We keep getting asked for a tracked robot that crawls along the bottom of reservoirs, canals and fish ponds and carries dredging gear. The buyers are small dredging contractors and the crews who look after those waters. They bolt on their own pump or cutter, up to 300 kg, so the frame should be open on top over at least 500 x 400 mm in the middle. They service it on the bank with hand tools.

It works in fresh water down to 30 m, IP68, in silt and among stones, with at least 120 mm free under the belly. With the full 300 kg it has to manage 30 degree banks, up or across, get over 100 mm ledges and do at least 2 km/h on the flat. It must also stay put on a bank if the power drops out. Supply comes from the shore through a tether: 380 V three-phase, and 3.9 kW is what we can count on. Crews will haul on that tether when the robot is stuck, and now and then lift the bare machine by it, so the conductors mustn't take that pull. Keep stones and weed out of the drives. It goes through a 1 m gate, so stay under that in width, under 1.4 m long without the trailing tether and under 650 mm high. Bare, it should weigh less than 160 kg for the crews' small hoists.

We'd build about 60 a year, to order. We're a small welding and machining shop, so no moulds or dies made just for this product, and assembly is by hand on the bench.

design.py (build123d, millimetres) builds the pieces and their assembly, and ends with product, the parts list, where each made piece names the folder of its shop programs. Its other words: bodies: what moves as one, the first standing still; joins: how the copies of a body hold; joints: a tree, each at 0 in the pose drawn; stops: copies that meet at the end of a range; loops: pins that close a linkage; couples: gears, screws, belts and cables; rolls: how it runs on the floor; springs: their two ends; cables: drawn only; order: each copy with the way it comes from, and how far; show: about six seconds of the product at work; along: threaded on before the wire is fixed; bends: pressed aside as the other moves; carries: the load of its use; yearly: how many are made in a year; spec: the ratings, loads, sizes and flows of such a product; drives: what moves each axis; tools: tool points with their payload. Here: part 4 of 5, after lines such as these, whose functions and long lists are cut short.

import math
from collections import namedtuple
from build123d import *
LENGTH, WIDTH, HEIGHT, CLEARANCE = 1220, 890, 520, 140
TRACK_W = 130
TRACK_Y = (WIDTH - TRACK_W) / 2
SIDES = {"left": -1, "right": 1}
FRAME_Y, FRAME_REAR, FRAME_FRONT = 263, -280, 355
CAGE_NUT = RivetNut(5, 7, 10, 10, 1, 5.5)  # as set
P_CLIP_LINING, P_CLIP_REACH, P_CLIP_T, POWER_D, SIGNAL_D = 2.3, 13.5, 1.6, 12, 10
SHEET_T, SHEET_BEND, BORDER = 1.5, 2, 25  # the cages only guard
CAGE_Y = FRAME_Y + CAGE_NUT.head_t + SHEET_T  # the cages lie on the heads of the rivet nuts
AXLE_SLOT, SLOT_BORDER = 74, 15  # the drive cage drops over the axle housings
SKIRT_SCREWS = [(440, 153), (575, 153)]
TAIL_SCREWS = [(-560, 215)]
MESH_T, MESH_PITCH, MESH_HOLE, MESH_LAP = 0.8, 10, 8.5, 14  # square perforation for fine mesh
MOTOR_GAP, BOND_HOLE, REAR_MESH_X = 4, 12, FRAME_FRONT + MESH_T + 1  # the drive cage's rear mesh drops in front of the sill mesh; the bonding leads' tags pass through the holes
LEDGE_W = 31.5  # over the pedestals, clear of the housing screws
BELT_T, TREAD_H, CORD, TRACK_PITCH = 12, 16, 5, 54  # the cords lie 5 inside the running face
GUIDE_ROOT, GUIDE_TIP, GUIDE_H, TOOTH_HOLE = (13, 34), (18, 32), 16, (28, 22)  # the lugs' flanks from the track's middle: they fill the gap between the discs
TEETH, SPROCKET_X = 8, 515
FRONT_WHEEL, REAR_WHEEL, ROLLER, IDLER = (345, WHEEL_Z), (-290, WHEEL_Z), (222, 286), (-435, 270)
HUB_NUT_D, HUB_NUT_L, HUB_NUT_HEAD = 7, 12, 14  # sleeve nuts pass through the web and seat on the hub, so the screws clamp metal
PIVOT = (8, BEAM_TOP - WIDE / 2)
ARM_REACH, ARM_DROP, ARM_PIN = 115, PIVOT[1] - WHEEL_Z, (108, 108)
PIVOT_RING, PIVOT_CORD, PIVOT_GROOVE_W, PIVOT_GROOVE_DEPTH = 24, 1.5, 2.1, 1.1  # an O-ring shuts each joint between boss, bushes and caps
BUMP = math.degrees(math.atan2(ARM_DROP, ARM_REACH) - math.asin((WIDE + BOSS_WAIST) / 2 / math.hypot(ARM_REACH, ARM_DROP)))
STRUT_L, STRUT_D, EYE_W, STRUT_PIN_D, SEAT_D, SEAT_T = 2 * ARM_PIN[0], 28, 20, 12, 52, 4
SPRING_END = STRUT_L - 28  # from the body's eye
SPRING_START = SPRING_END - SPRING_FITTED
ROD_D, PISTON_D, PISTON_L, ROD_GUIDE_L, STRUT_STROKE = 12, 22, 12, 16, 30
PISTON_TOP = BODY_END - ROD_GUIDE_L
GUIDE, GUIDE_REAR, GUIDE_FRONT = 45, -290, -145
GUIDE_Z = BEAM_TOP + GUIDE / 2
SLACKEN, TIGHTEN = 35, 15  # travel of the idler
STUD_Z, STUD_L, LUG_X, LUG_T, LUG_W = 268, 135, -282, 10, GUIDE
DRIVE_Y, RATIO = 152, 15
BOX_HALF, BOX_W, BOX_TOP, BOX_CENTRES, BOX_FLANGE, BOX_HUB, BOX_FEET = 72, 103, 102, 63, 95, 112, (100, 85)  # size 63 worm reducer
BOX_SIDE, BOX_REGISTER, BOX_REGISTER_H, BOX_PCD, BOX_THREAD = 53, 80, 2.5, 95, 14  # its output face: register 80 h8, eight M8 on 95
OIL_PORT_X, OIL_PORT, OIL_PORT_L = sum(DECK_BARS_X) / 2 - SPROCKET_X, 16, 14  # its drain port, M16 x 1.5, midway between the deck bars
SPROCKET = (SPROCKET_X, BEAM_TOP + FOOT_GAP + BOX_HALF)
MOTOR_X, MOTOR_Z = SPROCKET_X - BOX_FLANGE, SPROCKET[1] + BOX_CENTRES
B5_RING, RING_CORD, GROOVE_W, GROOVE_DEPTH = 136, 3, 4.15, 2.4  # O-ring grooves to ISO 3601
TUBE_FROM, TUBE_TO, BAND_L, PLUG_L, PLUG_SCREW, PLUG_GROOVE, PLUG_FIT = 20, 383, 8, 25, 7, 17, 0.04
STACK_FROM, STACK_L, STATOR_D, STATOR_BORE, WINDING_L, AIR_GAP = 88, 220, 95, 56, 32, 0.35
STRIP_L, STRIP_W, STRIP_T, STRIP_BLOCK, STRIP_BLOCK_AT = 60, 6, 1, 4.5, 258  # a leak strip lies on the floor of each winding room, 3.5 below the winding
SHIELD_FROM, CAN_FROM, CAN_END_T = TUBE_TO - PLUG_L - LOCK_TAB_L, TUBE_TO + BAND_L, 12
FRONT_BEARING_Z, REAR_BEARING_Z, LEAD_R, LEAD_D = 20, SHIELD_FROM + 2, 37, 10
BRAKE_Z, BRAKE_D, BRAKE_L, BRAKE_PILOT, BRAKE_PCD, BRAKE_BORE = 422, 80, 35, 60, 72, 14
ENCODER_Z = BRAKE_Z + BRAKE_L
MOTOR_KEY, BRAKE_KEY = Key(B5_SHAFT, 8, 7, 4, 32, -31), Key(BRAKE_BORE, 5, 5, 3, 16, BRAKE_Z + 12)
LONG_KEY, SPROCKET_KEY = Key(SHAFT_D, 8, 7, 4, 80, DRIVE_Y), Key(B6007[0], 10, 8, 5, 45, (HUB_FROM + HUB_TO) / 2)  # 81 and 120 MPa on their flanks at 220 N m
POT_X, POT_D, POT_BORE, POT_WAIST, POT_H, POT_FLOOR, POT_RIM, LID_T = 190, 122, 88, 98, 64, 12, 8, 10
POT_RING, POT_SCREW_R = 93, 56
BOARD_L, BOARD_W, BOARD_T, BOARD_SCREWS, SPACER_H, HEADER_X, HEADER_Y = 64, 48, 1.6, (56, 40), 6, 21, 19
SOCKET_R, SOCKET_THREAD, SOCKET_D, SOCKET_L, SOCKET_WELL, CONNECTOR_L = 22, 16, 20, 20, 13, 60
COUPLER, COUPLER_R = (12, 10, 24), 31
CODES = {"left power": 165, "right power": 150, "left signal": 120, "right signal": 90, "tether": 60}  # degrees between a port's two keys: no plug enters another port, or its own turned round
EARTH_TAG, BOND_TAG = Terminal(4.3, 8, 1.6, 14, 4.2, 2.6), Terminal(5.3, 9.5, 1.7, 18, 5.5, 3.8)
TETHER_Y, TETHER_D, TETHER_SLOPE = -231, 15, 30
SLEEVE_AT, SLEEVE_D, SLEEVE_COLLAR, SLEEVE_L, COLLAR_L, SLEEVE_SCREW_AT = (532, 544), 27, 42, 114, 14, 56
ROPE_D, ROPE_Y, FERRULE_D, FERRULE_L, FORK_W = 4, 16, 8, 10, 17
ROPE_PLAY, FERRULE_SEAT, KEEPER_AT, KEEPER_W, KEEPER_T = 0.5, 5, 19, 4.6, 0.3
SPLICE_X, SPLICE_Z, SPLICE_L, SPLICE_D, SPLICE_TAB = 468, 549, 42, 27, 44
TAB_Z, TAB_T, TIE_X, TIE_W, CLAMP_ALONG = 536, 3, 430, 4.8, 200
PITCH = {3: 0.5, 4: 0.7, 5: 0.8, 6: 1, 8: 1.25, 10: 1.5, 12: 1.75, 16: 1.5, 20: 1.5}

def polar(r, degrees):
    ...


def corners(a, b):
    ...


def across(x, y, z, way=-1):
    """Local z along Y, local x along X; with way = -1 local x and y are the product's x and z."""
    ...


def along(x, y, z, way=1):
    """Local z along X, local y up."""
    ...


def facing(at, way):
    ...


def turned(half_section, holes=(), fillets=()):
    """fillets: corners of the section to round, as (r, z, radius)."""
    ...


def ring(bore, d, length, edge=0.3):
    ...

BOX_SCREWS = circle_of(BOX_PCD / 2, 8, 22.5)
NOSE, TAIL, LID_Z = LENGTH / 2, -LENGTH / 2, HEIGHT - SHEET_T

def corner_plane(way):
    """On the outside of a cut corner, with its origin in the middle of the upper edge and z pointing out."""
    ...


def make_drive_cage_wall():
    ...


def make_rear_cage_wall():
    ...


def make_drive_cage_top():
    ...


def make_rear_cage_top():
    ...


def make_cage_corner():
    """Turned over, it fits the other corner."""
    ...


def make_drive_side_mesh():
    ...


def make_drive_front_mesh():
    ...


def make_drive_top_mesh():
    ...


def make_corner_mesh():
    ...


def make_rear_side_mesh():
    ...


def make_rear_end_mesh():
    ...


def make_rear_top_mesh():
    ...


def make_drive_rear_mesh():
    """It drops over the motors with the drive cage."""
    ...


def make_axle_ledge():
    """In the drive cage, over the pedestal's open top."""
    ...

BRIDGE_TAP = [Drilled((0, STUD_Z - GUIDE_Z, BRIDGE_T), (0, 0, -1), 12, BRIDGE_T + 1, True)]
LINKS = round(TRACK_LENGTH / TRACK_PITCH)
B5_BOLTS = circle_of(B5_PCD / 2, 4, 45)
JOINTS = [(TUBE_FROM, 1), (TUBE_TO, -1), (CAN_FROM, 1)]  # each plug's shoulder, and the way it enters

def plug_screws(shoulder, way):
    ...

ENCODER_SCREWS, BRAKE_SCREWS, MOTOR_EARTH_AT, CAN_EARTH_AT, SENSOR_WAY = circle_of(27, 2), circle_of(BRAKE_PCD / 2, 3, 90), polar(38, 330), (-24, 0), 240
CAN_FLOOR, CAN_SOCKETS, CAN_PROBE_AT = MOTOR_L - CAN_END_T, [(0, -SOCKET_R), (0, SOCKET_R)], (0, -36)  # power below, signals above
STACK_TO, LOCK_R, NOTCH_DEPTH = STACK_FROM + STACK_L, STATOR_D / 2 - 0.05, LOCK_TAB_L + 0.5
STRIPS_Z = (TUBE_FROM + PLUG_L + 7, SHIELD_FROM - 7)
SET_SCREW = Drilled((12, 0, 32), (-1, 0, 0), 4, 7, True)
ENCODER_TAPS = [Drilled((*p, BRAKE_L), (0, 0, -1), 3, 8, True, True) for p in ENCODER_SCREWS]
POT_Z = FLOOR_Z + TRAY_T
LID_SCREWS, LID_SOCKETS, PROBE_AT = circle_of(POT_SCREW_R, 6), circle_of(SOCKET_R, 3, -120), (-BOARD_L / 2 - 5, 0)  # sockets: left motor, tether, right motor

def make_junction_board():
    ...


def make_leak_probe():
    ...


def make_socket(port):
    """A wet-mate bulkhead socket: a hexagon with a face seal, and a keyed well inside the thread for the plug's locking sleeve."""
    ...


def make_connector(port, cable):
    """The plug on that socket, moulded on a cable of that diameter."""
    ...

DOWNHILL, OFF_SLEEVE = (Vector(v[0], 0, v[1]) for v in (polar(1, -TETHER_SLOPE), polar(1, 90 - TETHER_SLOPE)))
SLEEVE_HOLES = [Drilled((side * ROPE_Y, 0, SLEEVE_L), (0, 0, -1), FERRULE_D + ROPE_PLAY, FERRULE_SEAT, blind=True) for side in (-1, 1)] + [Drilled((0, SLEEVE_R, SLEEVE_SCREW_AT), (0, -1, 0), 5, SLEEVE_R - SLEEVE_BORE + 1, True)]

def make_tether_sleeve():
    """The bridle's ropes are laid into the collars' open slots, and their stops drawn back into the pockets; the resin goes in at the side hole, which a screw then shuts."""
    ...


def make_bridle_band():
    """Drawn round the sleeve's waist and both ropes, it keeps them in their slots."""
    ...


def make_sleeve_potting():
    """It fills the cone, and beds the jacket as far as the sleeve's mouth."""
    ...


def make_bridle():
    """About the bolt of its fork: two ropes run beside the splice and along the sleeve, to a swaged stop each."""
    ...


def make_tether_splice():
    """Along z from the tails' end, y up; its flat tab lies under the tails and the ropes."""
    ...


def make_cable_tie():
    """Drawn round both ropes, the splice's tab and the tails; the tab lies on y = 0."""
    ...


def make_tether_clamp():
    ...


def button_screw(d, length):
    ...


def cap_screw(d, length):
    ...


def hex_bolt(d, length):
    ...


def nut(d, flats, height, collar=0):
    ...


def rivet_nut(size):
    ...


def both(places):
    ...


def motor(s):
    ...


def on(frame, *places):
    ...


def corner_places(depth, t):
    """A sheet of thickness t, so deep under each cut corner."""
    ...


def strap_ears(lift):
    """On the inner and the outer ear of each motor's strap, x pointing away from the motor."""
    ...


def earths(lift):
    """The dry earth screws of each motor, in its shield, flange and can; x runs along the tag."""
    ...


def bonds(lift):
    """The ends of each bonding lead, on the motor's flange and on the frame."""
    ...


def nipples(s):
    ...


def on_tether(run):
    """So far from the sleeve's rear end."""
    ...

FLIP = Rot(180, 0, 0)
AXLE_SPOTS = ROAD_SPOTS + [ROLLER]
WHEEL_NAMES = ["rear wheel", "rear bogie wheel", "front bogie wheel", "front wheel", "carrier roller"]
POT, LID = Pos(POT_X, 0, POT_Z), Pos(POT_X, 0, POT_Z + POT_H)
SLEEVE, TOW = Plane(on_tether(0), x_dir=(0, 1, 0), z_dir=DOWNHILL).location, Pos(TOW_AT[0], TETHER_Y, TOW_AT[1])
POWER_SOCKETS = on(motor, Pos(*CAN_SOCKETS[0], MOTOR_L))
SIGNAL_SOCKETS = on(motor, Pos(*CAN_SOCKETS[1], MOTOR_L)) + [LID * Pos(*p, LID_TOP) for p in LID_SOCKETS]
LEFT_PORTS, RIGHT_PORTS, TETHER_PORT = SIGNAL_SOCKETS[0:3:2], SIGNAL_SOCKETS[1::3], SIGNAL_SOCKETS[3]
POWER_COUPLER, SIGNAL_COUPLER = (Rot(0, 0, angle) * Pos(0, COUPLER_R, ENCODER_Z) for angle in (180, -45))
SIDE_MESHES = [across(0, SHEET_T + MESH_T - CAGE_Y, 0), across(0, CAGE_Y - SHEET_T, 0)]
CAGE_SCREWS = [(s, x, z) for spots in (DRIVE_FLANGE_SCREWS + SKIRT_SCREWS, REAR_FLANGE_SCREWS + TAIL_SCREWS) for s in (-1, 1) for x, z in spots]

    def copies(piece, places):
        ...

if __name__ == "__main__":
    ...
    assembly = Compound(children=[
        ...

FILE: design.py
        *copies(make_junction_board(), [POT * Pos(0, 0, POT_FLOOR + SPACER_H)]),  # Junction board
        *copies(turned(ring(3.2, 6, SPACER_H)), [POT * Pos(*p, POT_FLOOR) for p in corners(*BOARD_SCREWS)]),  # Board spacer
        *copies(cap_screw(3, 14), [POT * Pos(*p, POT_FLOOR + SPACER_H + BOARD_T) for p in corners(*BOARD_SCREWS)]),  # Board screw
        *copies(make_leak_probe(), on(motor, Pos(*CAN_PROBE_AT, CAN_FLOOR) * Rot(0, 0, 90) * FLIP) + [POT * Pos(*PROBE_AT, POT_FLOOR) * Rot(0, 0, 180)]),  # Leak probe
        # plugs
        *copies(make_socket("left power"), POWER_SOCKETS[:1]),  # Power socket
        *copies(make_connector("left power", POWER_D), POWER_SOCKETS[:1]),  # Power plug
        *copies(make_socket("right power"), POWER_SOCKETS[1:]),  # Right power socket
        *copies(make_connector("right power", POWER_D), POWER_SOCKETS[1:]),  # Right power plug
        *copies(make_socket("left signal"), LEFT_PORTS),  # Signal socket
        *copies(make_connector("left signal", SIGNAL_D), LEFT_PORTS),  # Signal plug
        *copies(make_socket("right signal"), RIGHT_PORTS),  # Right signal socket
        *copies(make_connector("right signal", SIGNAL_D), RIGHT_PORTS),  # Right signal plug
        *copies(make_socket("tether"), [TETHER_PORT]),  # Tether socket
        *copies(make_connector("tether", SIGNAL_D), [TETHER_PORT]),  # Tether plug
        # cages
        *copies(make_drive_cage_wall(), [Pos()]),  # Drive cage wall
        *copies(make_drive_cage_top(), [Pos(0, 0, LID_Z)]),  # Drive cage top
        *copies(make_cage_corner(), corner_places(0, SHEET_T)),  # Cage corner
        *copies(make_corner_mesh(), corner_places(SHEET_T, MESH_T)),  # Corner mesh
        *copies(make_drive_side_mesh(), SIDE_MESHES),  # Drive side mesh
        *copies(make_drive_front_mesh(), [along(NOSE - SHEET_T - MESH_T, 0, 0)]),  # Drive front mesh
        *copies(make_drive_top_mesh(), [Pos(0, 0, LID_Z - MESH_T)]),  # Drive top mesh
        *copies(make_drive_rear_mesh(), [along(REAR_MESH_X, 0, 0)]),  # Drive rear mesh
        *copies(make_axle_ledge(), both(lambda s: [Pos(SPROCKET_X, s * (CAGE_Y - SHEET_T - MESH_T - LEDGE_W / 2), SPROCKET[1] + AXLE_SLOT / 2 + 1)])),  # Axle ledge
        *copies(make_rear_cage_wall(), [Pos()]),  # Rear cage wall
        *copies(make_rear_cage_top(), [Pos(0, 0, LID_Z)]),  # Rear cage top
        *copies(make_rear_side_mesh(), SIDE_MESHES),  # Rear side mesh
        *copies(make_rear_end_mesh(), [along(TAIL + SHEET_T, 0, 0)]),  # Rear end mesh
        *copies(make_rear_top_mesh(), [Pos(0, 0, LID_Z - MESH_T)]),  # Rear top mesh
        *copies(rivet_nut(CAGE_NUT), [across(x, s * (FRAME_Y - MESH_T * ((x, z) in SKIRT_SCREWS + TAIL_SCREWS)), z, s) for s, x, z in CAGE_SCREWS]),  # Rivet nut
        *copies(button_screw(5, 16), [across(x, s * CAGE_Y, z, s) for s, x, z in CAGE_SCREWS]),  # Cage screw
        # tether
        *copies(make_tether_sleeve(), [SLEEVE]),  # Tether sleeve
        *copies(make_sleeve_potting(), [SLEEVE]),  # Sleeve potting
        *copies(button_screw(5, 6), [SLEEVE * facing(SLEEVE_HOLES[-1].at, (0, 1, 0))]),  # Sleeve screw
        *copies(make_bridle(), [TOW]),  # Bridle
        *copies(make_bridle_band(), [SLEEVE * Pos(0, 0, KEEPER_AT)]),  # Bridle band
        *copies(hex_bolt(8, 30), [TOW * across(0, -FORK_W / 2, 0)]),  # Tow bolt
        *copies(nut(8, 13, 6.8, 9.2), [TOW * across(0, FORK_W / 2, 0, 1)]),  # Tow nut
        *copies(make_tether_splice(), [along(SPLICE_X, TETHER_Y, SPLICE_Z)]),  # Tether splice
        *copies(make_cable_tie(), [along(TIE_X, TETHER_Y, TAB_Z)]),  # Cable tie
        *copies(make_tether_clamp(), [SLEEVE * Pos(0, 0, CLAMP_ALONG)]),  # Tether clamp
    ])


# ================================================================ product
def named(piece, *numbers):
    return [f"{piece}-{n}" for n in numbers]


def first(piece, count, start=1):
    return named(piece, *range(start, start + count))


A_SIDE = {"Rear hanger": 2, "Front hanger": 2, "Roller bracket": 2, "Wheel boss": 5, "Tension lug": 2, "Lug gusset": 2, "Beam gusset": 2, "Post": 2, "Tool nut": 2, "Arm plate": 4, "Arm bush": 4, "Strut pin": 2, "Strut pin clip": 2, "Short spacer": 2, "Long spacer": 2,
          "Wheel bush": 12, "Wheel seal": 12, "Wheel axle": 5, "Wheel hub": 10, "Road wheel": 8, "Carrier roller": 2, "Hub screw": 33, "Hub nut": 33, "End cap": 11, "End screw": 14, "Fork plate": 2, "Idler bolt": 2, "Reducer wheel bearing": 2,
          "Reducer seal": 2, "Motor shaft seal": 2, "Shell O-ring": 3, "Shell screw": 9, "Flange screw": 4, "Brake screw": 3, "Encoder screw": 2, "Strap screw": 2, "Strap washer": 2, "Housing screw": 2, "Housing bolt": 6, "Housing washer": 6,
          "Pivot cap": 2, "Pivot O-ring": 6, "Grease nipple": 8, "Idler washer": 2, "Leak strip": 2, "Earth tag": 3, "Earth washer": 3, "Earth screw": 3, "Bond tag": 2, "Bond washer": 2, "Bond screw": 2, "Saddle bolt": 2, "Saddle nut": 2}


def picker(s):
    """Names the copies of one side: all of a piece, or those with the given numbers within the side."""
    def pick(piece, *numbers):
        count = A_SIDE.get(piece, 1)
        return named(piece, *[n + count * (s > 0) for n in numbers or range(1, count + 1)])
    return pick


def made(material, finish, *names, **more):
    return {name: {"folder": name.lower().replace(" ", "_"), "material": material, "finish": finish, **more} for name in names}


def bought(name, material, finish, grams=None, **more):
    return {"bought": name, "material": material, "finish": finish, **({"grams": grams} if grams else {}), **more}


def stainless(name, finish="stainless steel"):
    return bought(name, "stainless steel 316", finish)


def thread(d, start, end, male=False):
    return {"male": male, "d": d, "pitch": PITCH[d], "from": list(start), "to": list(end)}


def rivet_thread(size):
    return [thread(size.d, (0, 0, -size.length), (0, 0, size.thread - size.length))]


STEEL, ALUMINIUM, BLACK, RED = "mild steel S235", "aluminium 6061-T6", "#17181a paint", "#e0182d paint"
REDUCER = "worm reducer NMRV063, 15:1, input IEC 90 B5, hollow output 25, oil filled and sealed for 30 m"
MOTOR = "built-in submersible induction motor 95 x 220, 4 poles, 380 V 1.5 kW 3.7 A, slotted core with earth lead, thermal switches of 130 C in the winding and 70 C on the core"
BRAKE = "spring-applied holding brake 80 x 35, 7 N m, bore 14, coil 180 V DC 15 W"
SHOCK = f"sealed oil-damped coil-over shock absorber, {STRUT_L} between bushed eyes of 12, stroke {STRUT_STROKE}, spring 45 N/mm preloaded to 310 N"
AXLE_BEARING = "deep-groove ball bearing 6007, 35 x 62 x 14, open, C3"
SOCKET_THREADS = [thread(SOCKET_THREAD, (0, 0, 0), (0, 0, -LID_T), True), thread(SOCKET_D, (0, 0, SOCKET_L), (0, 0, 8), True)]
SLEEVE_THREAD = [thread(SOCKET_D, (0, 0, 8), (0, 0, SOCKET_L))]
ENCODER = "hollow-shaft incremental encoder 44, bore 12, 2500 pulses, 5 V RS-422"
POWER_POLES, SIGNAL_POLES = "6 poles, 600 V 10 A", "13 poles, 60 V 2 A"
PORTS = [("Power", "left power", POWER_POLES), ("Right power", "right power", POWER_POLES), ("Signal", "left signal", SIGNAL_POLES), ("Right signal", "right signal", SIGNAL_POLES), ("Tether", "tether", SIGNAL_POLES)]
pieces = {
    **made(STEEL, BLACK, "Side beam", "Pivot boss", "Rear hanger", "Front hanger", "Roller bracket", "Wheel boss", "Beam stub", "Stub cap", "Guide tube", "Tension lug", "Lug gusset", "Front cross tube", "Cross tube cap", "Rear cross tube", "Beam gusset", "Lower rail",
           "Saddle bar", "Saddle foot", "Pot tray", "Post", "Top rail", "Top cross rail", "Rear rail", "Rear bar", "Brace", "Deck rail", "Axle pedestal", "Deck gusset", "Deck cap", "Belly plate", "Tow lug", "Fork stem", "Fork bridge", "Fork plate"),
    **made("structural steel S355", BLACK, "Arm plate"),
    **made(STEEL, BLACK, "Deck bar", folder="rear_bar"),
    **made("steel DC01", RED, "Drive cage wall", "Drive cage top", "Cage corner", "Corner mesh", "Drive side mesh", "Drive front mesh", "Drive top mesh", "Rear cage wall", "Rear cage top", "Rear side mesh", "Rear end mesh", "Rear top mesh", "Drive rear mesh", "Axle ledge"),
    **made("steel DC01", BLACK, "Sill mesh"),
    **made("HDPE", "#151516 plastic", "Road wheel", "Carrier roller", "Idler"),
    **made("acetal (POM)", "black plastic", "Short spacer", "Long spacer"),
    **made("phosphor bronze", "bronze", "Arm bush"),
    **made("stainless steel 316", "stainless steel", "Strut pin", "Motor strap"),
    **made("stainless steel 316", BLACK, "Tool nut", "Earth boss"),  # their threads and top faces are masked, and stay bright
    **made("stainless steel 420", "stainless steel", "Wheel axle", "Idler axle", "Drive shaft", "Pivot pin"),
    **made("stainless steel 316", "chrome", "Tether sleeve"),
    **made(ALUMINIUM, "black anodised", "Wheel hub", "Idler hub", "End cap", "Pivot cap", "Sprocket cap", "Axle housing", "Mud ring", "Motor saddle"),
    **made("aluminium 5052-H32", "aluminium", "Stator lock"),
    **made(ALUMINIUM, "aluminium", "Motor flange", "Motor tube", "Motor shield", "Tail can", "Junction pot", "Pot lid"),
    **made("steel C45", "#26272a paint", "Sprocket"),
    **made("rubber EPDM", "black rubber", "Saddle liner"),
    **made("FR4", "green", "Junction board"),
    "Track": bought(f"endless rubber track {TRACK_W} x {TRACK_PITCH} x {LINKS}, with steel cores and cords, guide lugs {2 * GUIDE_ROOT[1]} over their flanks", "rubber", "black rubber", 9500),
    "Strut body": bought(SHOCK, "aluminium", "black anodised", 240),
    "Strut rod": bought(SHOCK, "hard-chromed steel, with an aluminium eye", "black anodised", 190),
    "Strut spring": bought(SHOCK, "spring steel", BLACK, 330),
    "Reducer case": bought(REDUCER, "aluminium A380", "#d5d7da paint", 2900, threads=[thread(10, (-BOX_FLANGE, y, BOX_CENTRES + z), (10 - BOX_FLANGE, y, BOX_CENTRES + z)) for y, z in B5_BOLTS]
                           + [thread(8, (x, way * BOX_SIDE, z), (x, way * (BOX_SIDE - BOX_THREAD), z)) for way in (-1, 1) for x, z in BOX_SCREWS]
                           + [thread(OIL_PORT, (OIL_PORT_X, 0, -BOX_HALF), (OIL_PORT_X, 0, OIL_PORT_L - BOX_HALF))]),
    "Reducer worm": bought(REDUCER, "case-hardening steel 16MnCr5", "steel", 620),
    "Reducer wheel": bought(REDUCER, "phosphor bronze", "bronze", 1750),
    "Reducer wheel bearing": bought(REDUCER, "bearing steel 100Cr6", "steel", 240),
    "Reducer thrust bearing": bought(REDUCER, "bearing steel 100Cr6", "steel", 150),
    "Reducer input bearing": bought(REDUCER, "bearing steel 100Cr6", "steel", 75),
    "Reducer seal": bought(REDUCER, "rubber FKM", "#3a1c1c rubber", 30),
    "Reducer cap": bought(REDUCER, "rubber NBR", "#3a1c1c rubber", 20),
    "Oil compensator": bought("spring-loaded rolling-diaphragm oil compensator, 50 cm3, 0.2 to 0.3 bar over ambient, M16 x 1.5 with O-ring", "acetal (POM)", "black plastic", 120, threads=[thread(OIL_PORT, (0, 0, 0), (0, 0, 2 - OIL_PORT_L), True)]),
    "Motor stator": bought(MOTOR, "laminated silicon steel and copper", "copper", 7000),
    "Motor rotor": bought(MOTOR, "laminated silicon steel on a stainless shaft", "steel", 4700),
    "Brake body": bought(BRAKE, "steel, with a copper coil", "zinc steel", 920, threads=[thread(3, tap.at, (*tap.at[:2], BRAKE_L - tap.depth)) for tap in ENCODER_TAPS]),
    "Brake rotor": bought(BRAKE, "steel, with friction linings", "steel", 140),
    "Encoder body": bought(ENCODER, "aluminium", "black anodised", 80),
    "Encoder hub": bought(ENCODER, "stainless steel 304", "stainless steel", 52, threads=[thread(4, SET_SCREW.at, (6, 0, SET_SCREW.at[2]))]),
    **{name: bought("BEARING 6205", "stainless steel 420", "stainless steel") for name in ("Bearing inner ring", "Bearing outer ring")},
    **{name: bought("BEARING 6204", "stainless steel 420", "stainless steel") for name in ("Rear bearing inner ring", "Rear bearing outer ring")},
    "Axle bearing inner ring": bought(AXLE_BEARING, "bearing steel 100Cr6", "steel", 50),
    "Axle bearing outer ring": bought(AXLE_BEARING, "bearing steel 100Cr6", "steel", 105),  # 6.2 kN at a stalled track, of a static rating of 10.2
    "Wheel bush": bought("flanged bush ISO 4379 F 18 x 24 x 20, solid bronze CuSn8, with grease groove", "phosphor bronze", "bronze", 41),
    "Wheel seal": bought("rotary pressure shaft seal 18 x 30 x 6, 5 bar, NBR, stainless spring", "rubber NBR", "black rubber", 5),
    "Motor shaft seal": bought("rotary pressure shaft seal 25 x 40 x 7, 5 bar, FKM", "rubber FKM", "black rubber", 12),
    "Inner axle seal": bought("rotary pressure shaft seal 30 x 47 x 7, 5 bar, FKM", "rubber FKM", "black rubber", 14),
    "Outer axle seal": bought("rotary pressure shaft seal 40 x 68 x 7, 5 bar, FKM", "rubber FKM", "black rubber", 28),
    "Shell O-ring": bought("ORING 91x3", "rubber NBR", "black rubber"),
    "Pivot O-ring": bought(f"ORING {PIVOT_RING}x{PIVOT_CORD}", "rubber NBR", "black rubber"),
    "Flange O-ring": bought(f"ORING {B5_RING}x3", "rubber NBR", "black rubber"),
    "Lid O-ring": bought(f"ORING {POT_RING}x3", "rubber NBR", "black rubber"),
    "Shaft circlip": bought("shaft circlip DIN 471 35 x 1.5, groove 33 x 1.6", "stainless spring steel 301", "stainless steel", 4),
    **{name: bought(f"parallel key DIN6885 A {key.w} x {key.h} x {key.length}, stainless", "stainless steel 316", "stainless steel", grams)
       for name, key, grams in (("Long key", LONG_KEY, 34), ("Short key", MOTOR_KEY, 13), ("Sprocket key", SPROCKET_KEY, 27), ("Brake key", BRAKE_KEY, 3))},
    "Grease nipple": bought("grease nipple M6, DIN 71412 A, straight, stainless", "stainless steel 316", "stainless steel", 3.1, threads=[thread(6, (0, 0, 0), (0, 0, -5.5), True)]),
    **{f"{name} socket": bought(f"keyed wet-mate bulkhead socket M16 x 1.5 with O-ring, {poles}, 30 bar, key code {CODES[port]}", "anodised aluminium", "black anodised", 30, threads=SOCKET_THREADS) for name, port, poles in PORTS},
    **{f"{name} plug": bought(f"keyed wet-mate plug with locking sleeve, {poles}, moulded on its cable, key code {CODES[port]}", "acetal (POM)", "black plastic", 40, threads=SLEEVE_THREAD) for name, port, poles in PORTS},
    "Power coupler": bought("keyed inline plug and socket, 8 poles, 600 V 9 A", "pa6", "white plastic", 5),
    "Signal coupler": bought("keyed inline plug and socket, 10 poles, 250 V 3 A", "pa6", "white plastic", 4),
    "Board spacer": bought("spacer sleeve 3.2 x 6 x 6, nylon", "pa6", "white plastic", 0.2),
    "Earth tag": bought("bare ring terminal 2.5 mm2, M4", "copper, tinned", "tin", 1.2),
    "Earth washer": bought("spring lock washer M4, DIN 127 B, 4.1 x 7.6 x 0.9", "stainless spring steel 301", "stainless steel", 0.2),
    "Bond tag": bought("bare ring terminal 6 mm2, M5", "copper, tinned", "tin", 2.2),
    "Bond washer": bought("spring lock washer M5, DIN 127 B, 5.1 x 9.2 x 1.2", "stainless spring steel 301", "stainless steel", 0.4),
    "Pot washer": bought("toothed lock washer M5, DIN 6798 A, 5.3 x 10 x 0.6", "stainless steel 316", "stainless steel", 0.25),
    "Housing washer": bought("toothed lock washer M8, DIN 6798 A, 8.4 x 15 x 0.8", "stainless steel 316", "stainless steel", 0.8),
    "Wave washer": bought("wave spring washer for bearing 6204, 46.6 x 39.2 x 0.6, 90 N", "spring steel", "bright steel", 2.3, flexible=True),
    "Cable clip": bought("P-clip 12 mm, band 12 wide, rubber-lined stainless steel, M5", "stainless steel 316", "black rubber", 7.2),
    "Signal clip": bought("P-clip 10 mm, band 12 wide, rubber-lined stainless steel, M5", "stainless steel 316", "black rubber", 6.4),
    "Leak probe": bought("water leak probe, two pins, self-adhesive, 20 x 8 x 6", "ABS", "black plastic", 1.3),
    "Leak strip": bought(f"water leak sensor strip, two electrodes, self-adhesive, {STRIP_L} long", "PET", "black plastic", 0.5),
    "Tether splice": bought("moulded polyurethane cable splice, one lead to three, with tab", "TPU", "#f7b718 plastic", 28),
    "Cable tie": bought("nylon cable tie, 4.8 wide", "pa6", "white plastic", 0.9),
    "Sleeve potting": bought("two-part epoxy socketing resin", "resin", "black plastic", 9),
    "Bridle": bought("two-leg bridle of stainless wire rope 4 mm, swaged fork for M8 and two stops, breaking load 17 kN", "stainless steel 316", "blackened steel", 125),
    "Bridle band": bought("stainless ball-lock tie, strap 4.6 x 0.3", "stainless steel 316", "stainless steel", 2, flexible=True),
    "Tether clamp": bought("stainless cable clamp for 15 mm, with safety wire", "stainless steel 316", "chrome", 90),
    # every screw in a metal thread goes in with medium thread locker, which also keeps the water out of the threads in aluminium; the earth and bond screws have lock washers instead, on faces left bare, and the bond tags are sealed over
    **{name: stainless(size) for name, size in {
        "Strut pin clip": "DIN6799 9", "End screw": "ISO7380 M8x20", "Idler bolt": "ISO4017 M10x20", "Idler washer": "ISO7089 M10", "Tension stud": f"ROD M12x{STUD_L}", "Stud jam nut": "ISO4035 M12", "Tension nut": "ISO4032 M12", "Lock nut": "ISO4032 M12", "Tension washer": "ISO7089 M12",
        "Stop nut": "ISO7040 M12", "Shell screw": "ISO7380 M5x8", "Flange screw": "ISO4762 M10x20", "Brake screw": "ISO4762 M4x45", "Encoder screw": "ISO4762 M3x8", "Encoder set screw": "ISO4026 M4x5", "Strap screw": "ISO7380 M5x16",
        "Housing screw": "ISO4762 M8x30", "Housing bolt": "ISO4762 M8x35", "Lid screw": "ISO4762 M5x16", "Pot screw": "ISO4762 M5x12", "Board screw": "ISO4762 M3x14", "Earth screw": "ISO4762 M4x8", "Bond screw": "ISO4762 M5x10", "Strap washer": "ISO7089 M5", "Sleeve screw": "ISO7380 M5x6"}.items()},
    "Rivet nut": bought("blind rivet nut M5, flat head, sheet 0.5-3, stainless", "stainless steel 316", "stainless steel", 2, set=True, threads=rivet_thread(CAGE_NUT)),
    "Saddle bolt": bought("hex flange bolt M8 x 25, stainless, DIN 6921", "stainless steel 316", "stainless steel", 18.7, threads=[thread(8, (0, 0, -2.5), (0, 0, -25), True)]),
    "Saddle nut": bought("serrated flange nut M8, stainless, DIN 6923", "stainless steel 316", "stainless steel", 7.9, threads=[thread(8, (0, 0, 0), (0, 0, 8))]),
    "Hub nut": bought("sleeve nut M5 x 12, flat head 14, hexagon socket 4, stainless", "stainless steel 316", "stainless steel", 4.3, threads=[thread(5, (0, 0, -HUB_NUT_L), (0, 0, -2.7))]),
    "Hub screw": stainless("ISO7380 M5x12", "blackened steel"),
    "Tow bolt": stainless("ISO4017 M8x30", "blackened steel"),
    "Tow nut": stainless("ISO7040 M8", "blackened steel"),
    "Cage screw": stainless("ISO7380 M5x16", "blackened steel"),
}
pieces["Fork bridge"]["threads"] = [thread(12, BRIDGE_TAP[0].at, (*BRIDGE_TAP[0].at[:2], 0))]

bodies, joins, joints, stops, loops, couples, springs, bends, drives = {"frame": []}, [], [], [], [], [], [], [], []
X, Y, Z = Vector(1, 0, 0), Vector(0, 1, 0), Vector(0, 0, 1)
welding, running_gear, drive_line, tracks_on = [], [], [], []


def join(how, these, those):
    joins.extend([a, b, how] for a in these for b in those)


def put(names, way=None, travel=0):
    return {"put": list(names), **({"from": list(way), "travel": travel} if way is not None else {})}


def lead(names, *moves):
    return {"put": list(names), "path": [list(move) for move in moves]}


def group(name, *steps):
    return {"group": name, "steps": list(steps)}


def motor_ports(s, kind):
    return [f"{name} {kind}-1" for name in (("Right power", "Right signal") if s > 0 else ("Power", "Signal"))]


def lid_ports(kind):
    return [f"Signal {kind}-2", f"Right signal {kind}-2", f"Tether {kind}-1"]


def hinge(name, parent, at, axis=Y, **more):
    joints.append({"name": name, "type": "hinge", "on": parent, "moves": name, "at": list(at), "axis": list(axis), **more})

for side, s in SIDES.items():
    p, out = picker(s), Y * s
    spot = lambda xz: Vector(xz[0], s * TRACK_Y, xz[1])
    sprocket, rotor, fork, idler, rear_arm, front_arm = (f"{side} {name}" for name in ("sprocket", "rotor", "fork", "idler", "rear arm", "front arm"))
    strut_body, strut_rod, tension_nut = f"{side} strut body", f"{side} strut rod", f"{side} tension nut"

    # frame: MIG fillet welds; those of the pivot boss are dressed flush for the arms
    join("weld", p("Side beam"), ["Front cross tube-1"] + p("Pivot boss") + p("Rear hanger") + p("Front hanger") + p("Roller bracket") + p("Beam stub") + p("Guide tube"))
    for number, plates in ((1, "Rear hanger"), (4, "Front hanger"), (5, "Roller bracket")):
        join("weld", p("Wheel boss", number), p(plates))
    join("weld", p("Beam stub"), p("Stub cap"))
    join("weld", p("Guide tube"), p("Tension lug") + p("Lug gusset") + ["Rear cross tube-1"])
    join("weld", p("Tension lug", 2), p("Lug gusset"))
    join("weld", ["Front cross tube-1"], p("Cross tube cap") + p("Lower rail") + p("Post", 2) + p("Deck rail") + p("Earth boss"))
    join("weld", ["Rear cross tube-1"], p("Lower rail") + p("Post", 1) + p("Rear rail"))
    inner = 2 if s < 0 else 1
    join("weld", p("Beam gusset", 1), p("Rear hanger", inner) + ["Rear cross tube-1"])  # on both sides and round the noses; one seam fills the tube's corner
    join("weld", p("Beam gusset", 2), p("Front hanger", inner) + ["Front cross tube-1"])
    join("weld", ["Saddle bar-1"], p("Lower rail") + p("Saddle foot"))
    join("weld", p("Top rail"), p("Post") + first("Top cross rail", 2))
    join("weld", p("Rear rail"), ["Rear bar-1"] + p("Brace"))
    join("weld", p("Brace"), p("Post", 1))
    rivet_nuts = first("Rivet nut", 4, 1 + 4 * (s > 0)) + first("Rivet nut", 3, 9 + 3 * (s > 0))
    joins += [[insert, tube, "crimp"] for insert, tube in zip(rivet_nuts, p("Top rail") + p("Post", 2) + p("Deck rail") * 2 + p("Top rail") + p("Post", 1) + p("Rear rail"))]
    join("weld", p("Tool nut"), p("Lower rail"))  # round the pad and round the lower end; 309L wire, as for the earth boss
    running_gear += [put(rivet_nuts, out, 14)]
    join("weld", p("Deck rail"), first("Deck bar", 2) + p("Axle pedestal") + p("Deck cap"))
    join("weld", p("Deck gusset"), p("Deck rail") + p("Axle pedestal") + p("Post", 2) + ["Front cross tube-1"])  # on both sides; the outer seams fill the tubes' corners, and are dressed flush for the cage
    welding += [put(p("Side beam"), -Z, 80), put(p("Pivot boss"), out, 60),
                put(p("Rear hanger", 1) + p("Front hanger", 1), -Y, 60), put(p("Rear hanger", 2) + p("Front hanger", 2), Y, 12), put(p("Roller bracket"), Z, 60), put(p("Wheel boss", 1, 4), out, 80), put(p("Wheel boss", 5), Z, 40),
                put(p("Beam stub"), Z, 120), put(p("Stub cap"), Z, 90), put(p("Guide tube"), Z, 80), put(p("Tension lug"), Z, 60), put(p("Lug gusset"), Z, 60), put(p("Cross tube cap"), out, 30), put(p("Earth boss"), Z, 20)]

    def nipple(number):
        return put(p("Grease nipple", number), Plane(nipples(s)[number - 1]).z_dir, 25)

    def terminal(kind, number, way):
        return [put(p(f"{kind} {piece}", number), way, 20) for piece in ("tag", "washer", "screw")]

    def bearings(k):
        """The bushes and seals round that axle, and the steps that shut it in."""
        two = (2 * k + 1, 2 * k + 2)
        axle_in = put(p("Wheel axle", k + 1) if k < len(AXLE_SPOTS) else p("Idler axle"), Y, 110)
        return p("Wheel bush", *two) + p("Wheel seal", *two), [put(p("Wheel bush", two[0]), -Y, 40), axle_in, put(p("Wheel bush", two[1]), Y, 50), put(p("Wheel seal", two[0]), -Y, 35), put(p("Wheel seal", two[1]), Y, 35), nipple(k + 2)]

    # bogie
    for k, name in enumerate((rear_arm, front_arm)):
        plates, bushes, boss = p("Arm plate", 2 * k + 1, 2 * k + 2), p("Arm bush", 2 * k + 1, 2 * k + 2), p("Wheel boss", k + 2)
        far, rings = Y * (1 - 2 * k), p("Pivot O-ring", 3 * k + 1, 3 * k + 2)  # far: toward the arm's far plate
        bodies[name] = plates + bushes + rings + boss + p("Grease nipple", k + 3) + bearings(k + 1)[0] + [p(piece, k + 1)[0] for piece in ("Strut pin", "Strut pin clip", "Short spacer", "Long spacer")]
        join("weld", boss, plates)
        join("snap", p("Strut pin clip", k + 1), p("Strut pin", k + 1))
        joins += [[bush, arm_plate, "press"] for bush, arm_plate in zip(bushes, plates)]
        running_gear += [group(name, put(boss), put(plates[:1], -far, 30), put(plates[1:], far, 30), put(bushes[:1], far, 20), put(bushes[1:], -far, 20), put(rings[:1], far, 10), put(rings[1:], -far, 10)), put(["@" + name], -Z, 200)]
    join("glue", p("Pivot pin"), p("Pivot boss"))  # medium retaining compound: it drifts out for new bushes
    bodies[strut_body], bodies[strut_rod] = p("Strut body"), p("Strut rod") + p("Strut spring")
    eye = spot(PIVOT) + Vector(-ARM_PIN[0], 0, ARM_PIN[1])
    hinge(rear_arm, "frame", spot(PIVOT), range=[0, BUMP], after={front_arm: BUMP}, holds_by="load")  # the pair rocks by BUMP either way, and the track gives under the falling wheel
    hinge(front_arm, rear_arm, spot(PIVOT), -Y, range=[0, BUMP])  # it turns on the frame's pin, and the arms open until the strut bottoms, at 15 degrees
    hinge(strut_body, rear_arm, eye)
    joints.append({"name": strut_rod, "type": "slide", "on": strut_body, "moves": strut_rod, "at": list(eye + X * PISTON_TOP), "axis": list(-X), "range": [0, STRUT_STROKE]})
    loops.append({"between": [strut_rod, front_arm], "at": list(eye + X * STRUT_L), "axis": list(Y)})
    springs.append({"copy": p("Strut spring")[0], "from": [strut_body, list(eye + X * SPRING_START)], "to": [strut_rod, list(eye + X * SPRING_END)]})
    stops += [{"joint": rear_arm, "at": BUMP, "between": p("Wheel boss", 2) + p("Side beam")}, {"joint": rear_arm, "at": 0, "between": p("Wheel boss", 3) + p("Side beam")},
              {"joint": front_arm, "at": BUMP, "between": p("Wheel boss", 3) + p("Side beam")}, {"joint": front_arm, "at": 0, "between": p("Strut rod") + p("Strut body")}]
    running_gear += [put(p("Pivot pin"), out, 80), nipple(8)]
    for number, seal, way in ((1, 6, -Y), (2, 3, Y)):
        cap = f"{side} pivot cap {number}"
        running_gear += [group(cap, put(p("Pivot cap", number)), put(p("Pivot O-ring", seal), -way, 10)), put(["@" + cap], way, 20), put(p("End screw", 10 + number), way, 30)]
    running_gear += [put(p("Strut body") + p("Strut rod") + p("Strut spring"), Z, 60),
                     put(p("Short spacer") + p("Long spacer"), Z, 50), put(p("Strut pin"), out, 70), put(p("Strut pin clip"), Z, 30)]

    # road wheels and carrier roller
    for k, (title, where, parent) in enumerate(zip(WHEEL_NAMES, AXLE_SPOTS, ("frame", rear_arm, front_arm, "frame", "frame"))):
        name, two = f"{side} {title}", (2 * k + 1, 2 * k + 2)
        discs = p("Road wheel", *two) if k < 4 else p("Carrier roller")
        bodies[name] = p("Wheel axle", k + 1) + discs + p("Wheel hub", *two) + p("End cap", *two) + p("End screw", *two) + [copy for piece in ("Hub screw", "Hub nut") for copy in p(piece, *range(6 * k + 1, 6 * k + 7))]
        hinge(name, parent, spot(where))
        couples.append({"follows": name, "drive": sprocket, "between": p("Sprocket") + discs[:1], "belt": p("Track")[0]})
        join("press", bearings(k)[0], p("Wheel boss", k + 1))
        running_gear += bearings(k)[1]
        for number, disc, way in zip(two, discs, (-Y, Y)):
            three = range(3 * number - 2, 3 * number + 1)
            running_gear += [group(f"{name} {number}", put([disc]), put(p("Hub nut", *three), -way, 25), put(p("Wheel hub", number), way, 30), put(p("Hub screw", *three), way, 25)),
                             put([f"@{name} {number}"], way, 32), put(p("End cap", number), way, 15), put(p("End screw", number), way, 30)]

    # idler and tensioner
    bodies[fork] = [copy for piece in ("Fork stem", "Fork bridge", "Fork plate", "Idler axle", "Idler washer", "Idler bolt", "Tension stud", "Stud jam nut", "Stop nut") for copy in p(piece)]
    idler_bearings, idler_steps = bearings(len(AXLE_SPOTS))
    bodies[idler] = p("Idler") + p("Idler hub") + idler_bearings + p("Grease nipple", 7) + p("Hub screw", 31, 32, 33) + p("Hub nut", 31, 32, 33)
    bodies[tension_nut] = p("Lock nut") + p("Tension nut") + p("Tension washer")
    join("weld", p("Fork bridge"), p("Fork stem") + p("Fork plate"))
    join("press", idler_bearings, p("Idler hub"))
    turns = 360 / PITCH[12]
    hinge(tension_nut, "frame", spot((LUG_X, STUD_Z)), X, range=[-SLACKEN * turns, TIGHTEN * turns])
    joints.append({"name": fork, "type": "slide", "on": "frame", "moves": fork, "at": list(spot((GUIDE_REAR, GUIDE_Z))), "axis": list(X), "range": [-TIGHTEN, SLACKEN]})
    hinge(idler, fork, spot(IDLER))
    couples += [{"follows": fork, "drive": tension_nut, "ratio": -1 / turns, "between": p("Tension stud") + p(piece)} for piece in ("Tension nut", "Lock nut")]  # the lock nut is eased, run along with the other and jammed on it again
    couples.append({"follows": idler, "drive": sprocket, "between": p("Sprocket") + p("Idler"), "belt": p("Track")[0]})
    stops += [{"joint": fork, "at": SLACKEN, "between": p("Fork bridge") + p("Guide tube")}, {"joint": fork, "at": -TIGHTEN, "between": p("Stop nut") + p("Tension lug", 2)}]
    bends.append(p("Track") + p("Idler"))  # the idler takes up what the track has stretched
    running_gear += [group(idler, put(p("Idler")), put(p("Hub nut", 31, 32, 33), -out, 25), put(p("Idler hub"), out, 60), put(p("Hub screw", 31, 32, 33), out, 40), *idler_steps),
                     group(fork, put(p("Fork bridge")), put(p("Fork stem"), X, 30), put(p("Fork plate"), -X, 30), put(p("Tension stud"), X, 30), put(p("Stud jam nut"), X, 140), put(["@" + idler], -X, 120),
                           put(p("Idler washer", 1), -Y, 10), put(p("Idler washer", 2), Y, 10), put(p("Idler bolt", 1), -Y, 30), put(p("Idler bolt", 2), Y, 30)),
                     put(p("Tension washer"), Z, 40), put(p("Tension nut"), Z, 40), put(p("Lock nut"), Z, 40), put(["@" + fork], -X, 130), put(p("Stop nut"), X, 35)]

    # motor, reducer and sprocket
    unit = [copy for piece in ("case", "worm", "wheel", "wheel bearing", "thrust bearing", "input bearing", "seal", "cap") for copy in p("Reducer " + piece)]
    bodies[rotor] = [copy for piece in ("Motor rotor", "Short key", "Reducer worm", "Bearing inner ring", "Rear bearing inner ring", "Brake key", "Brake rotor", "Encoder hub", "Encoder set screw") for copy in p(piece)]
    bodies[sprocket] = [copy for piece in ("Drive shaft", "Sprocket", "Sprocket key", "Long key", "Reducer wheel", "Axle bearing inner ring", "Shaft circlip", "Sprocket cap") for copy in p(piece)] + p("End cap", 11) + p("End screw", 13, 14)
    join("press", p("Motor rotor"), p("Bearing inner ring") + p("Rear bearing inner ring"))
    join("press", p("Drive shaft"), p("Axle bearing inner ring"))
    join("press", p("Motor flange"), p("Motor shaft seal"))
    join("glue", p("Motor flange"), p("Bearing outer ring"))  # medium retaining compound
    join("press", p("Axle housing"), p("Inner axle seal") + p("Outer axle seal") + p("Mud ring"))
    join("press", p("Saddle liner"), p("Motor tube"))  # a rubber ring, stretched on and then clamped by the strap
    join("press", p("Motor stator"), p("Motor tube"))  # dropped on to the shoulder of the shell, which is heated to 150 C
    join("glue", p("Brake body"), p("Power coupler") + p("Signal coupler"))
    join("glue", p("Leak probe"), p("Tail can"))
    join("glue", p("Leak strip"), p("Motor tube"))
    join("snap", p("Shaft circlip"), p("Drive shaft"))  # spread with pliers and let into its groove
    hinge(sprocket, "frame", spot(SPROCKET))
    hinge(rotor, "frame", (MOTOR_X, s * DRIVE_Y, MOTOR_Z), X)
    couples.append({"follows": rotor, "drive": sprocket, "ratio": RATIO, "between": p("Reducer worm") + p("Reducer wheel"), "unit": True})
    # 9.9 N m x 15 x 0.82 at the sprocket; 100 r/min x 8 teeth x 54 mm is 2.6 km/h, and the inverter gives 4 km/h unladen at 77 Hz
    drives.append({"joint": sprocket, "by": p("Motor stator") + p("Motor rotor"), "rated": 120, "peak": 220, "speed": 600, "brake": True})
    shell_screws = lambda k: [put(p("Shell screw", 3 * k + n + 1), Vector(0, -way[0], way[1]), 20) for n, (_, way) in enumerate(plug_screws(*JOINTS[k]))]
    drive_line += [
        group(rotor, put(p("Motor rotor")), put(p("Bearing inner ring") + p("Bearing outer ring"), X, 100), put(p("Rear bearing inner ring") + p("Rear bearing outer ring"), -X, 150)),
        group(f"{side} stator", put(p("Motor tube")), put(p("Motor stator"), -X, 350), put(p("Stator lock"), -X, 90), put(p("Leak strip", 1), X, 40), put(p("Leak strip", 2), -X, 50)),
        group(f"{side} shield", put(p("Motor shield")), put(p("Shell O-ring", 2), X, 20), put(p("Shell O-ring", 3), -X, 30), put(p("Wave washer"), X, 30), *terminal("Earth", 1, X)),
        group(f"{side} can", put(p("Tail can")), put(p("Leak probe"), X, 140), *terminal("Earth", 3, X), put(motor_ports(s, "socket"), -X, 20)),
        # the flange's earth lead is drawn through the stator's lowest slot as the tube goes on; all leads get their contacts behind the shield
        group(f"{side} motor", put(p("Motor flange")), *terminal("Earth", 2, -X), *terminal("Bond", 1, -X), put(p("Shell O-ring", 1), -X, 20),
              put(["@" + rotor], -X, 120), put(p("Motor shaft seal", 2), X, 70), put(p("Motor shaft seal", 1), X, 70), put(p("Short key"), Z, 20),
              put([f"@{side} stator"], -X, 490), *shell_screws(0), put([f"@{side} shield"], -X, 150), *shell_screws(1), put(p("Brake key"), Z, 20), put(p("Brake body") + p("Brake rotor"), -X, 80), put(p("Brake screw"), -X, 60),
              put(p("Encoder body") + p("Encoder hub"), -X, 50), put(p("Encoder screw"), -X, 50), put(p("Encoder set screw"), -Y, 15), put(p("Power coupler") + p("Signal coupler"), -X, 50),
              put([f"@{side} can"], -X, 130), *shell_screws(2), put(p("Saddle liner"), -X, 220), put(p("Flange O-ring"), X, 70)),
        group(f"{side} shaft", put(p("Drive shaft")), put(p("Axle bearing inner ring") + p("Axle bearing outer ring"), -out, 240), put(p("Shaft circlip"), -out, 230)),
        group(f"{side} axle", put(p("Axle housing")), put([f"@{side} shaft"], out, 260), put(p("Inner axle seal"), -out, 140), put(p("Outer axle seal"), out, 70), put(p("Mud ring"), out, 60), put(p("Grease nipple", 1) + p("Long key"), X, 20), lead(p("Sprocket key"), X * 6, out * 60)),
        # the finished drive is stood cap up, and filled and bled at its oil plug at 20 C until the compensator is at half stroke
        group(f"{side} drive", put(unit), put([f"@{side} axle"], out, 130), put(p("Housing screw"), out, 40), put(p("End cap", 11), -out, 20), put(p("End screw", 13), -out, 30), put([f"@{side} motor"], -X, 70), put(p("Flange screw"), -X, 40),
              put(p("Oil compensator"), -Z, 20)),
        lead([f"@{side} drive"], Z * 72, X * 760), put(p("Housing washer"), out, 40), put(p("Housing bolt"), out, 45), *terminal("Bond", 2, Z),
        # the saddle is strapped to the motor where that lies, and only then bolted to its foot
        put(p("Motor saddle"), -X, 220), put(p("Motor strap"), Z, 80), put(p("Cable clip") + p("Signal clip"), Z, 80), put(p("Strap washer"), Z, 80), put(p("Strap screw"), Z, 80), put(p("Saddle bolt"), -X, 40), put(p("Saddle nut"), X, 25),
        put(p("Sprocket"), out, 60), put(p("Sprocket cap"), out, 20), put(p("End screw", 14), out, 30)]
    tracks_on.append({"put": p("Track"), "in_place": "wound"})  # levered over the wheels with the idler drawn back

join("weld", ["Pot tray-1"], ["Saddle bar-1", "Front cross tube-1"])
join("weld", ["Tow lug-1"], ["Top rail-1", "Top cross rail-2"])
join("weld", first("Belly plate", 2), first("Deck rail", 2) + ["Deck bar-1"])
join("weld", ["Belly plate-1"], ["Deck bar-2"])
join("weld", ["Sill mesh-1"], ["Front cross tube-1", "Post-2", "Post-4"])
join("glue", ["Leak probe-3"], ["Junction pot-1"])
join("glue", ["Sleeve potting-1"], ["Tether sleeve-1"])
join("linked", ["Bridle-1"], ["Tether sleeve-1"])
join("tie", ["Bridle band-1"], ["Bridle-1", "Tether sleeve-1"])
join("tie", ["Cable tie-1"], ["Bridle-1", "Tether splice-1"])
# cages: every sheet is deburred by brush; TIG corner welds; the mesh is tacked behind the borders
join("weld", ["Drive cage wall-1"], ["Drive cage top-1", "Drive front mesh-1", "Drive rear mesh-1"] + first("Cage corner", 2) + first("Drive side mesh", 2))
join("weld", ["Drive cage top-1"], ["Drive top mesh-1", "Drive rear mesh-1"] + first("Cage corner", 2))
join("weld", ["Rear cage wall-1"], ["Rear cage top-1", "Rear end mesh-1"] + first("Rear side mesh", 2))
join("weld", ["Rear cage top-1"], ["Rear top mesh-1"])
joins += [[f"Cage corner-{n}", f"Corner mesh-{n}", "weld"] for n in (1, 2)]
joins += [[f"Drive side mesh-{n}", f"Axle ledge-{n}", "weld"] for n in (1, 2)]

CORNER_OUT = [corner_plane(way)[0].z_dir for way in (-1, 1)]
order = [
    put(["Front cross tube-1"]), *welding, put(["Rear cross tube-1"], Z, 100), put(first("Beam gusset", 4), -Z, 60), put(first("Lower rail", 2), Z, 60), put(first("Tool nut", 4), Z, 60), put(["Saddle bar-1"], Z, 60), put(first("Saddle foot", 2), Z, 40), put(["Pot tray-1"], Z, 40),
    put(first("Deck rail", 2), -Z, 70), put(first("Deck cap", 2), X, 20), put(first("Deck bar", 2), Z, 70), put(first("Belly plate", 2), -Z, 60), put(first("Axle pedestal", 2), Z, 60),
    put(first("Rear rail", 2), -X, 60), put(["Rear bar-1"], Z, 60), put(first("Post", 4), Z, 60), put(first("Deck gusset", 2), Z, 290), put(first("Brace", 2), -X + Z, 60),
    put(first("Top rail", 2), Z, 60), put(first("Top cross rail", 2), Z, 60), put(["Tow lug-1"], Z, 30), put(["Sill mesh-1"], X, 60),
    *running_gear, *drive_line,
    group("lid", put(["Pot lid-1"]), put(lid_ports("socket"), Z, 20)),
    group("pot", put(["Junction pot-1"]), put(first("Board spacer", 4) + ["Leak probe-3"], Z, 70), put(["Junction board-1"], Z, 70), put(first("Board screw", 4), Z, 70), put(["Lid O-ring-1"], Z, 20), put(["@lid"], Z, 20), put(first("Lid screw", 6), Z, 30)),
    put(["@pot"], Z, 300), put(first("Pot washer", 4), -Z, 60), put(first("Pot screw", 4), -Z, 60),
    *[group(f"corner {n}", put([f"Cage corner-{n}"]), put([f"Corner mesh-{n}"], -CORNER_OUT[n - 1], 20)) for n in (1, 2)],
    group("drive cage top", put(["Drive cage top-1"]), put(["Drive top mesh-1"], -Z, 20)),
    group("drive cage", put(["Drive cage wall-1"]), put(["Drive side mesh-1"], Y, 30), put(["Drive side mesh-2"], -Y, 30), put(["Drive front mesh-1"], -X, 30), put(["Drive rear mesh-1"], -X, 30), put(["Axle ledge-1"], Y, 30), put(["Axle ledge-2"], -Y, 30), put(["@corner 1"], CORNER_OUT[0], 40), put(["@corner 2"], CORNER_OUT[1], 40), put(["@drive cage top"], Z, 50)),
    group("rear cage top", put(["Rear cage top-1"]), put(["Rear top mesh-1"], -Z, 20)),
    group("rear cage", put(["Rear cage wall-1"]), put(["Rear side mesh-1"], Y, 30), put(["Rear side mesh-2"], -Y, 30), put(["Rear end mesh-1"], X, 30), put(["@rear cage top"], Z, 30)),
    put(["@drive cage"], Z, 400), put(first("Cage screw", 4), -Y, 20), put(first("Cage screw", 4, 5), Y, 20),
    put(["@rear cage"], Z, 340), put(first("Cage screw", 3, 9), -Y, 20), put(first("Cage screw", 3, 12), Y, 20),
    group("tether", put(["Tether sleeve-1"]), {"put": ["Sleeve potting-1"], "in_place": "poured"}, put(["Sleeve screw-1"], OFF_SLEEVE, 20),
          {"put": ["Bridle-1"], "in_place": "opened"}, {"put": ["Bridle band-1"], "in_place": "tied"}),  # the bridle's legs are spread, and laid in from the sides
    put(["@tether"], Z, 60), put(["Tow bolt-1"], -Y, 40), put(["Tow nut-1"], Y, 20), put(["Tether splice-1"], Z, 40), {"put": ["Cable tie-1"], "in_place": "tied"}, put(["Tether clamp-1"], DOWNHILL, 40),
    put(both(lambda s: motor_ports(s, "plug")), -X, 30), put(lid_ports("plug"), Z, 30),
    *tracks_on]


def cable(d, finish, *way):
    return {"d": d, "finish": finish, "through": [["frame", list(at), list(Vector(heading).normalized())] for at, heading in way]}


def in_pot(x, y, z):
    return Vector(POT_X + x, y, POT_Z + z)


def loop(point, r, start, end, low, high):
    """A service loop about an axis: point(x, y, height) gives its places, from angle start at low to angle end at high."""
    steps = round(abs(end - start) / 60)
    at = lambda k: point(*polar(r, start + (end - start) * k / steps), low + (high - low) * k / steps)
    return [(at(k), at(k + 0.01) - at(k)) for k in range(steps + 1)]


def end_of(socket, run):
    return (socket * Pos(0, 0, run)).position


# Supply, all from the control box ashore through the tether, whose splice parts it into three plugged tails
#   2 x 380 V three-phase, 3.7 A (7 A peak), one inverter a motor, the two held together to an intake of 3.9 kW, behind a 16 A breaker, a 30 mA type B residual-current device and the stop button's contactor: power tail 4 x 1.5 + 2 x 0.5 mm2 -> power plug -> coupler -> stator
#   2 x 180 V DC, 0.1 A, each inverter's brake output, behind the same contactor: power tail -> power plug -> coupler -> brake; a stop, a trip or a parted lead lets the brakes in
#   earth: its own core in each power tail -> power socket -> a screw inside the can, and through the coupler -> screws inside shield and flange, and the stator's core, which bonds the tube over its bare, dry seat
#     a 6 mm2 lead from each flange -> a stainless boss on the frame; the reducer lies on the flange's bare face, inside its O-ring
#   24 V 0.1 A: signal tail -> plug on the pot, which holds no higher voltage -> board J1, on pin 13, which no motor port uses -> fuse -> 5 V 0.2 A for the encoders
#   encoders (RS-422) and the thermal switches of windings and cores: coupler -> signal plug -> pot -> board J3, J4 -> J1 -> signal tail -> the inverters' inputs
#   leak strips in all four winding rooms (through the couplers), probes in both tail cans and in the pot, all in parallel -> board J3, J4, J5 -> 24 V at J1 only while all are dry -> stop circuit
TAGS, BONDS = ([(end_of(place * Pos(size.reach - 3, 0, 0), size.barrel / 2), -Plane(place).x_dir) for place in places] for size, places in ((EARTH_TAG, earths(0)), (BOND_TAG, bonds(0))))  # into each barrel
CLIPS = [end_of(place * Pos(P_CLIP_REACH, 0, 0), d / 2 + P_CLIP_LINING) for place, d in zip(strap_ears(0), (SIGNAL_D, POWER_D) * 2)]
EARTH_WIRE, BOOT, BOARD_Z = "#b8c21a plastic", CONNECTOR_L - 8, POT_FLOOR + SPACER_H + BOARD_T
cables = [cable(TETHER_D, "#ff4b3a plastic", ((1040, TETHER_Y, 220), (-1, 0, 0.66)), (on_tether(CLAMP_ALONG + 20), -DOWNHILL), (on_tether(0), -DOWNHILL), *[((x, TETHER_Y, SPLICE_Z), -X) for x in (SPLICE_X + SPLICE_L, SPLICE_X)]),
          cable(2.5, "stainless steel", (on_tether(SLEEVE_L - FERRULE_SEAT + FERRULE_L) - Y * ROPE_Y, DOWNHILL), (on_tether(CLAMP_ALONG - 7) - Y * 17, DOWNHILL))]


def tail(side, up):
    """From the splice through the cable tie, so far off the middle of the bundle."""
    return [((x, TETHER_Y + side, SPLICE_Z + up), -X) for x in (SPLICE_X, TIE_X)] + [((365, TETHER_Y + 26 + 1.2 * side, SPLICE_Z - 3 + up), (-1, 0.8, -0.25))]


cables.append(cable(SIGNAL_D, "black rubber", *tail(0, 6), ((310, -150, HEIGHT + 14), (-1, 0.65, -0.3)), ((235, -60, 465), (-0.5, 1, -0.9)), (end_of(TETHER_PORT, BOOT + 14), -Z), (end_of(TETHER_PORT, BOOT), -Z)))
INTO_BAY = {-1: [((310, -172, HEIGHT + 9), (-1, 0.35, -0.25)), ((215, -180, 450), (-1, -0.35, -1)), ((140, -224, 358), (-1, -0.4, -0.9))],
            1: [((310, -138, HEIGHT + 9), (-1, 0.9, -0.3)), ((262, -20, 440), (-0.2, 1, -0.5)), ((215, 150, 410), (-0.6, 1, -0.25)), ((135, 226, 356), (-1, 0.3, -0.7))]}
for k, s in enumerate(SIDES.values()):
    inner, outer, power, signal, on_lid = *CLIPS[2 * k:2 * k + 2], POWER_SOCKETS[k], SIGNAL_SOCKETS[k], SIGNAL_SOCKETS[2 + 2 * k]
    can = lambda x, y, station: (motor(s) * Pos(x, y, station)).position
    power_in, signal_in = (lambda run, place=place: end_of(motor(s) * place, run) for place in (POWER_COUPLER, SIGNAL_COUPLER))
    down_the_shield = lambda x, y: [(can(x, -44, ENCODER_Z), X), (can(x, -43, BRAKE_Z + 3), X), (can(x, y, CAN_FROM + PLUG_L - 3), X), (can(x, y, SHIELD_FROM), X)]
    sensor_hole = lambda turn: [(can(*polar(r, SENSOR_WAY + turn), station), X) for r, station in ((43, ENCODER_Z), (42.5, BRAKE_Z + 3), (LEAD_R + 2, CAN_FROM + PLUG_L - 3), (LEAD_R, SHIELD_FROM))]
    under_the_stator = lambda x: [(can(x, -44.2, STRIPS_Z[1] - 8), X), *[(can(x, -45.4, station), X) for station in (STACK_TO + 6, STACK_FROM - 6)]]
    winding, (on_shield, on_flange, on_can), (from_flange, to_frame) = STACK_TO + WINDING_L, TAGS[3 * k:3 * k + 3], BONDS[2 * k:2 * k + 2]
    cables += [
        cable(POWER_D, "black rubber", *tail(6.2 * s, -3.5), *INTO_BAY[s], (outer + X * 8, -X), (outer - X * 8, -X), ((-160, s * 232, MOTOR_Z - 6), -X), ((-202, s * (DRIVE_Y + 40), MOTOR_Z - 15), (0, -s, -0.2)), (end_of(power, BOOT + 10), X), (end_of(power, BOOT), X)),
        cable(SIGNAL_D, "black rubber", (end_of(on_lid, BOOT), Z), (end_of(on_lid, BOOT + 10), Z), ((150, s * 38, 412), (-1, s * 0.6, 0)), ((118, s * 60, 372), (-0.3, s * 0.3, -1)), (inner + X * 8, -X), (inner - X * 8, -X),
              ((-160, s * 76, MOTOR_Z + 6), -X), ((-200, s * (DRIVE_Y - 38), MOTOR_Z + 15), (0, s, 0.2)), (end_of(signal, BOOT + 10), X), (end_of(signal, BOOT), X)),
        # in the can; the loops let it come off before the couplers are parted
        cable(4, "brown plastic", (end_of(power, -6), X), *loop(can, 36, -50, 230, CAN_FLOOR - 10, ENCODER_Z + 34), (power_in(COUPLER[2]), X)),
        cable(3, "grey plastic", (end_of(signal, -6), X), *loop(can, 27, 130, 370, CAN_FLOOR - 10, ENCODER_Z + 34), (signal_in(COUPLER[2]), X)),
        cable(2, "grey plastic", (end_of(signal, -6), X), (can(14, -10, CAN_FLOOR - 8), -Z), (can(*CAN_PROBE_AT, CAN_FLOOR - 6), -X)),
        cable(3, "grey plastic", (signal_in(COUPLER[2] / 4), Vector(0, 0.7, -0.7)), (can(15.5, 15.5, ENCODER_Z + COUPLER[2] / 4), Vector(0, 0.7, -0.7))),
        cable(2, "red plastic", (can(6, -COUPLER_R, ENCODER_Z + 8), -Y), (can(15, -COUPLER_R, ENCODER_Z), X)),
        cable(4, "brown plastic", (can(0, -COUPLER_R - 5, ENCODER_Z + 10), -Z), *down_the_shield(0, -LEAD_R - 2.5), (can(0, -LEAD_R, winding), X)),
        cable(2.5, EARTH_WIRE, (end_of(power, -6), X), (can(-4, -SOCKET_R, CAN_FLOOR - 6), (0.5, 1, 0)), on_can),
        cable(2.5, EARTH_WIRE, (can(3, -COUPLER_R - 5, ENCODER_Z + 10), -Z), *down_the_shield(2.5, 1 - LEAD_R), (can(12, -35, SHIELD_FROM - 7), (0, -1, 0.1)), on_shield),
        cable(2.5, EARTH_WIRE, (can(*polar(45, 300), STACK_TO), -X), (can(*polar(44.5, 300), winding), -X), on_shield),
        cable(2.5, EARTH_WIRE, (can(-3, -COUPLER_R - 5, ENCODER_Z + 10), -Z), *down_the_shield(-2.5, 1 - LEAD_R), *under_the_stator(2.5), (can(7, -43.7, STACK_FROM - WINDING_L), (1, -0.6, 0.2)), on_flange),
        cable(4.5, EARTH_WIRE, (from_flange[0], -from_flange[1]), to_frame),
        # the thermal switches' pair, the leak strips' pair, and its run on to the front strip
        cable(1.5, "grey plastic", (signal_in(COUPLER[2] / 2), X), *loop(can, 32, 80, 200, ENCODER_Z + 12, ENCODER_Z + 10), *sensor_hole(-3), (can(*polar(LEAD_R, SENSOR_WAY - 3), winding), X)),
        cable(1.5, "grey plastic", (signal_in(COUPLER[2] / 2), X), *loop(can, 30, 80, 200, ENCODER_Z + 14, ENCODER_Z + 12), *sensor_hole(3), (can(*polar(STATOR_D / 2 - STRIP_BLOCK, STRIP_BLOCK_AT), STRIPS_Z[1]), -Z)),
        cable(1.5, "grey plastic", (can(*polar(43.5, STRIP_BLOCK_AT), STRIPS_Z[1] - STRIP_W / 2), X), *under_the_stator(-3), (can(*polar(43.5, STRIP_BLOCK_AT), STRIPS_Z[0] + STRIP_W / 2), X))]
# in the pot, with a loop for lifting the lid; each lead ends in a keyed plug on its header
for socket, start, header in zip(SIGNAL_SOCKETS[2:], (-120, 0, 120), ((0, -HEADER_Y), (HEADER_X, 0), (0, HEADER_Y))):
    end = math.degrees(math.atan2(header[1], header[0])) + 320
    cables.append(cable(3, "grey plastic", (end_of(socket, -6), -Z), *loop(in_pot, 30, start + 40, end, POT_H - 14, BOARD_Z + 20), (in_pot(*header, BOARD_Z + 6), -Z)))
cables.append(cable(2, "grey plastic", (in_pot(*PROBE_AT, POT_FLOOR + 6), Z), (in_pot(-HEADER_X - 8, 0, BOARD_Z + 14), X), (in_pot(-HEADER_X, 0, BOARD_Z + 6), -Z)))


def move(seconds, **values):
    return {"move": {f"{side} {joint.replace('_', ' ')}": value for side in SIDES for joint, value in values.items()}, "seconds": seconds}


PAYLOAD_KG = 300
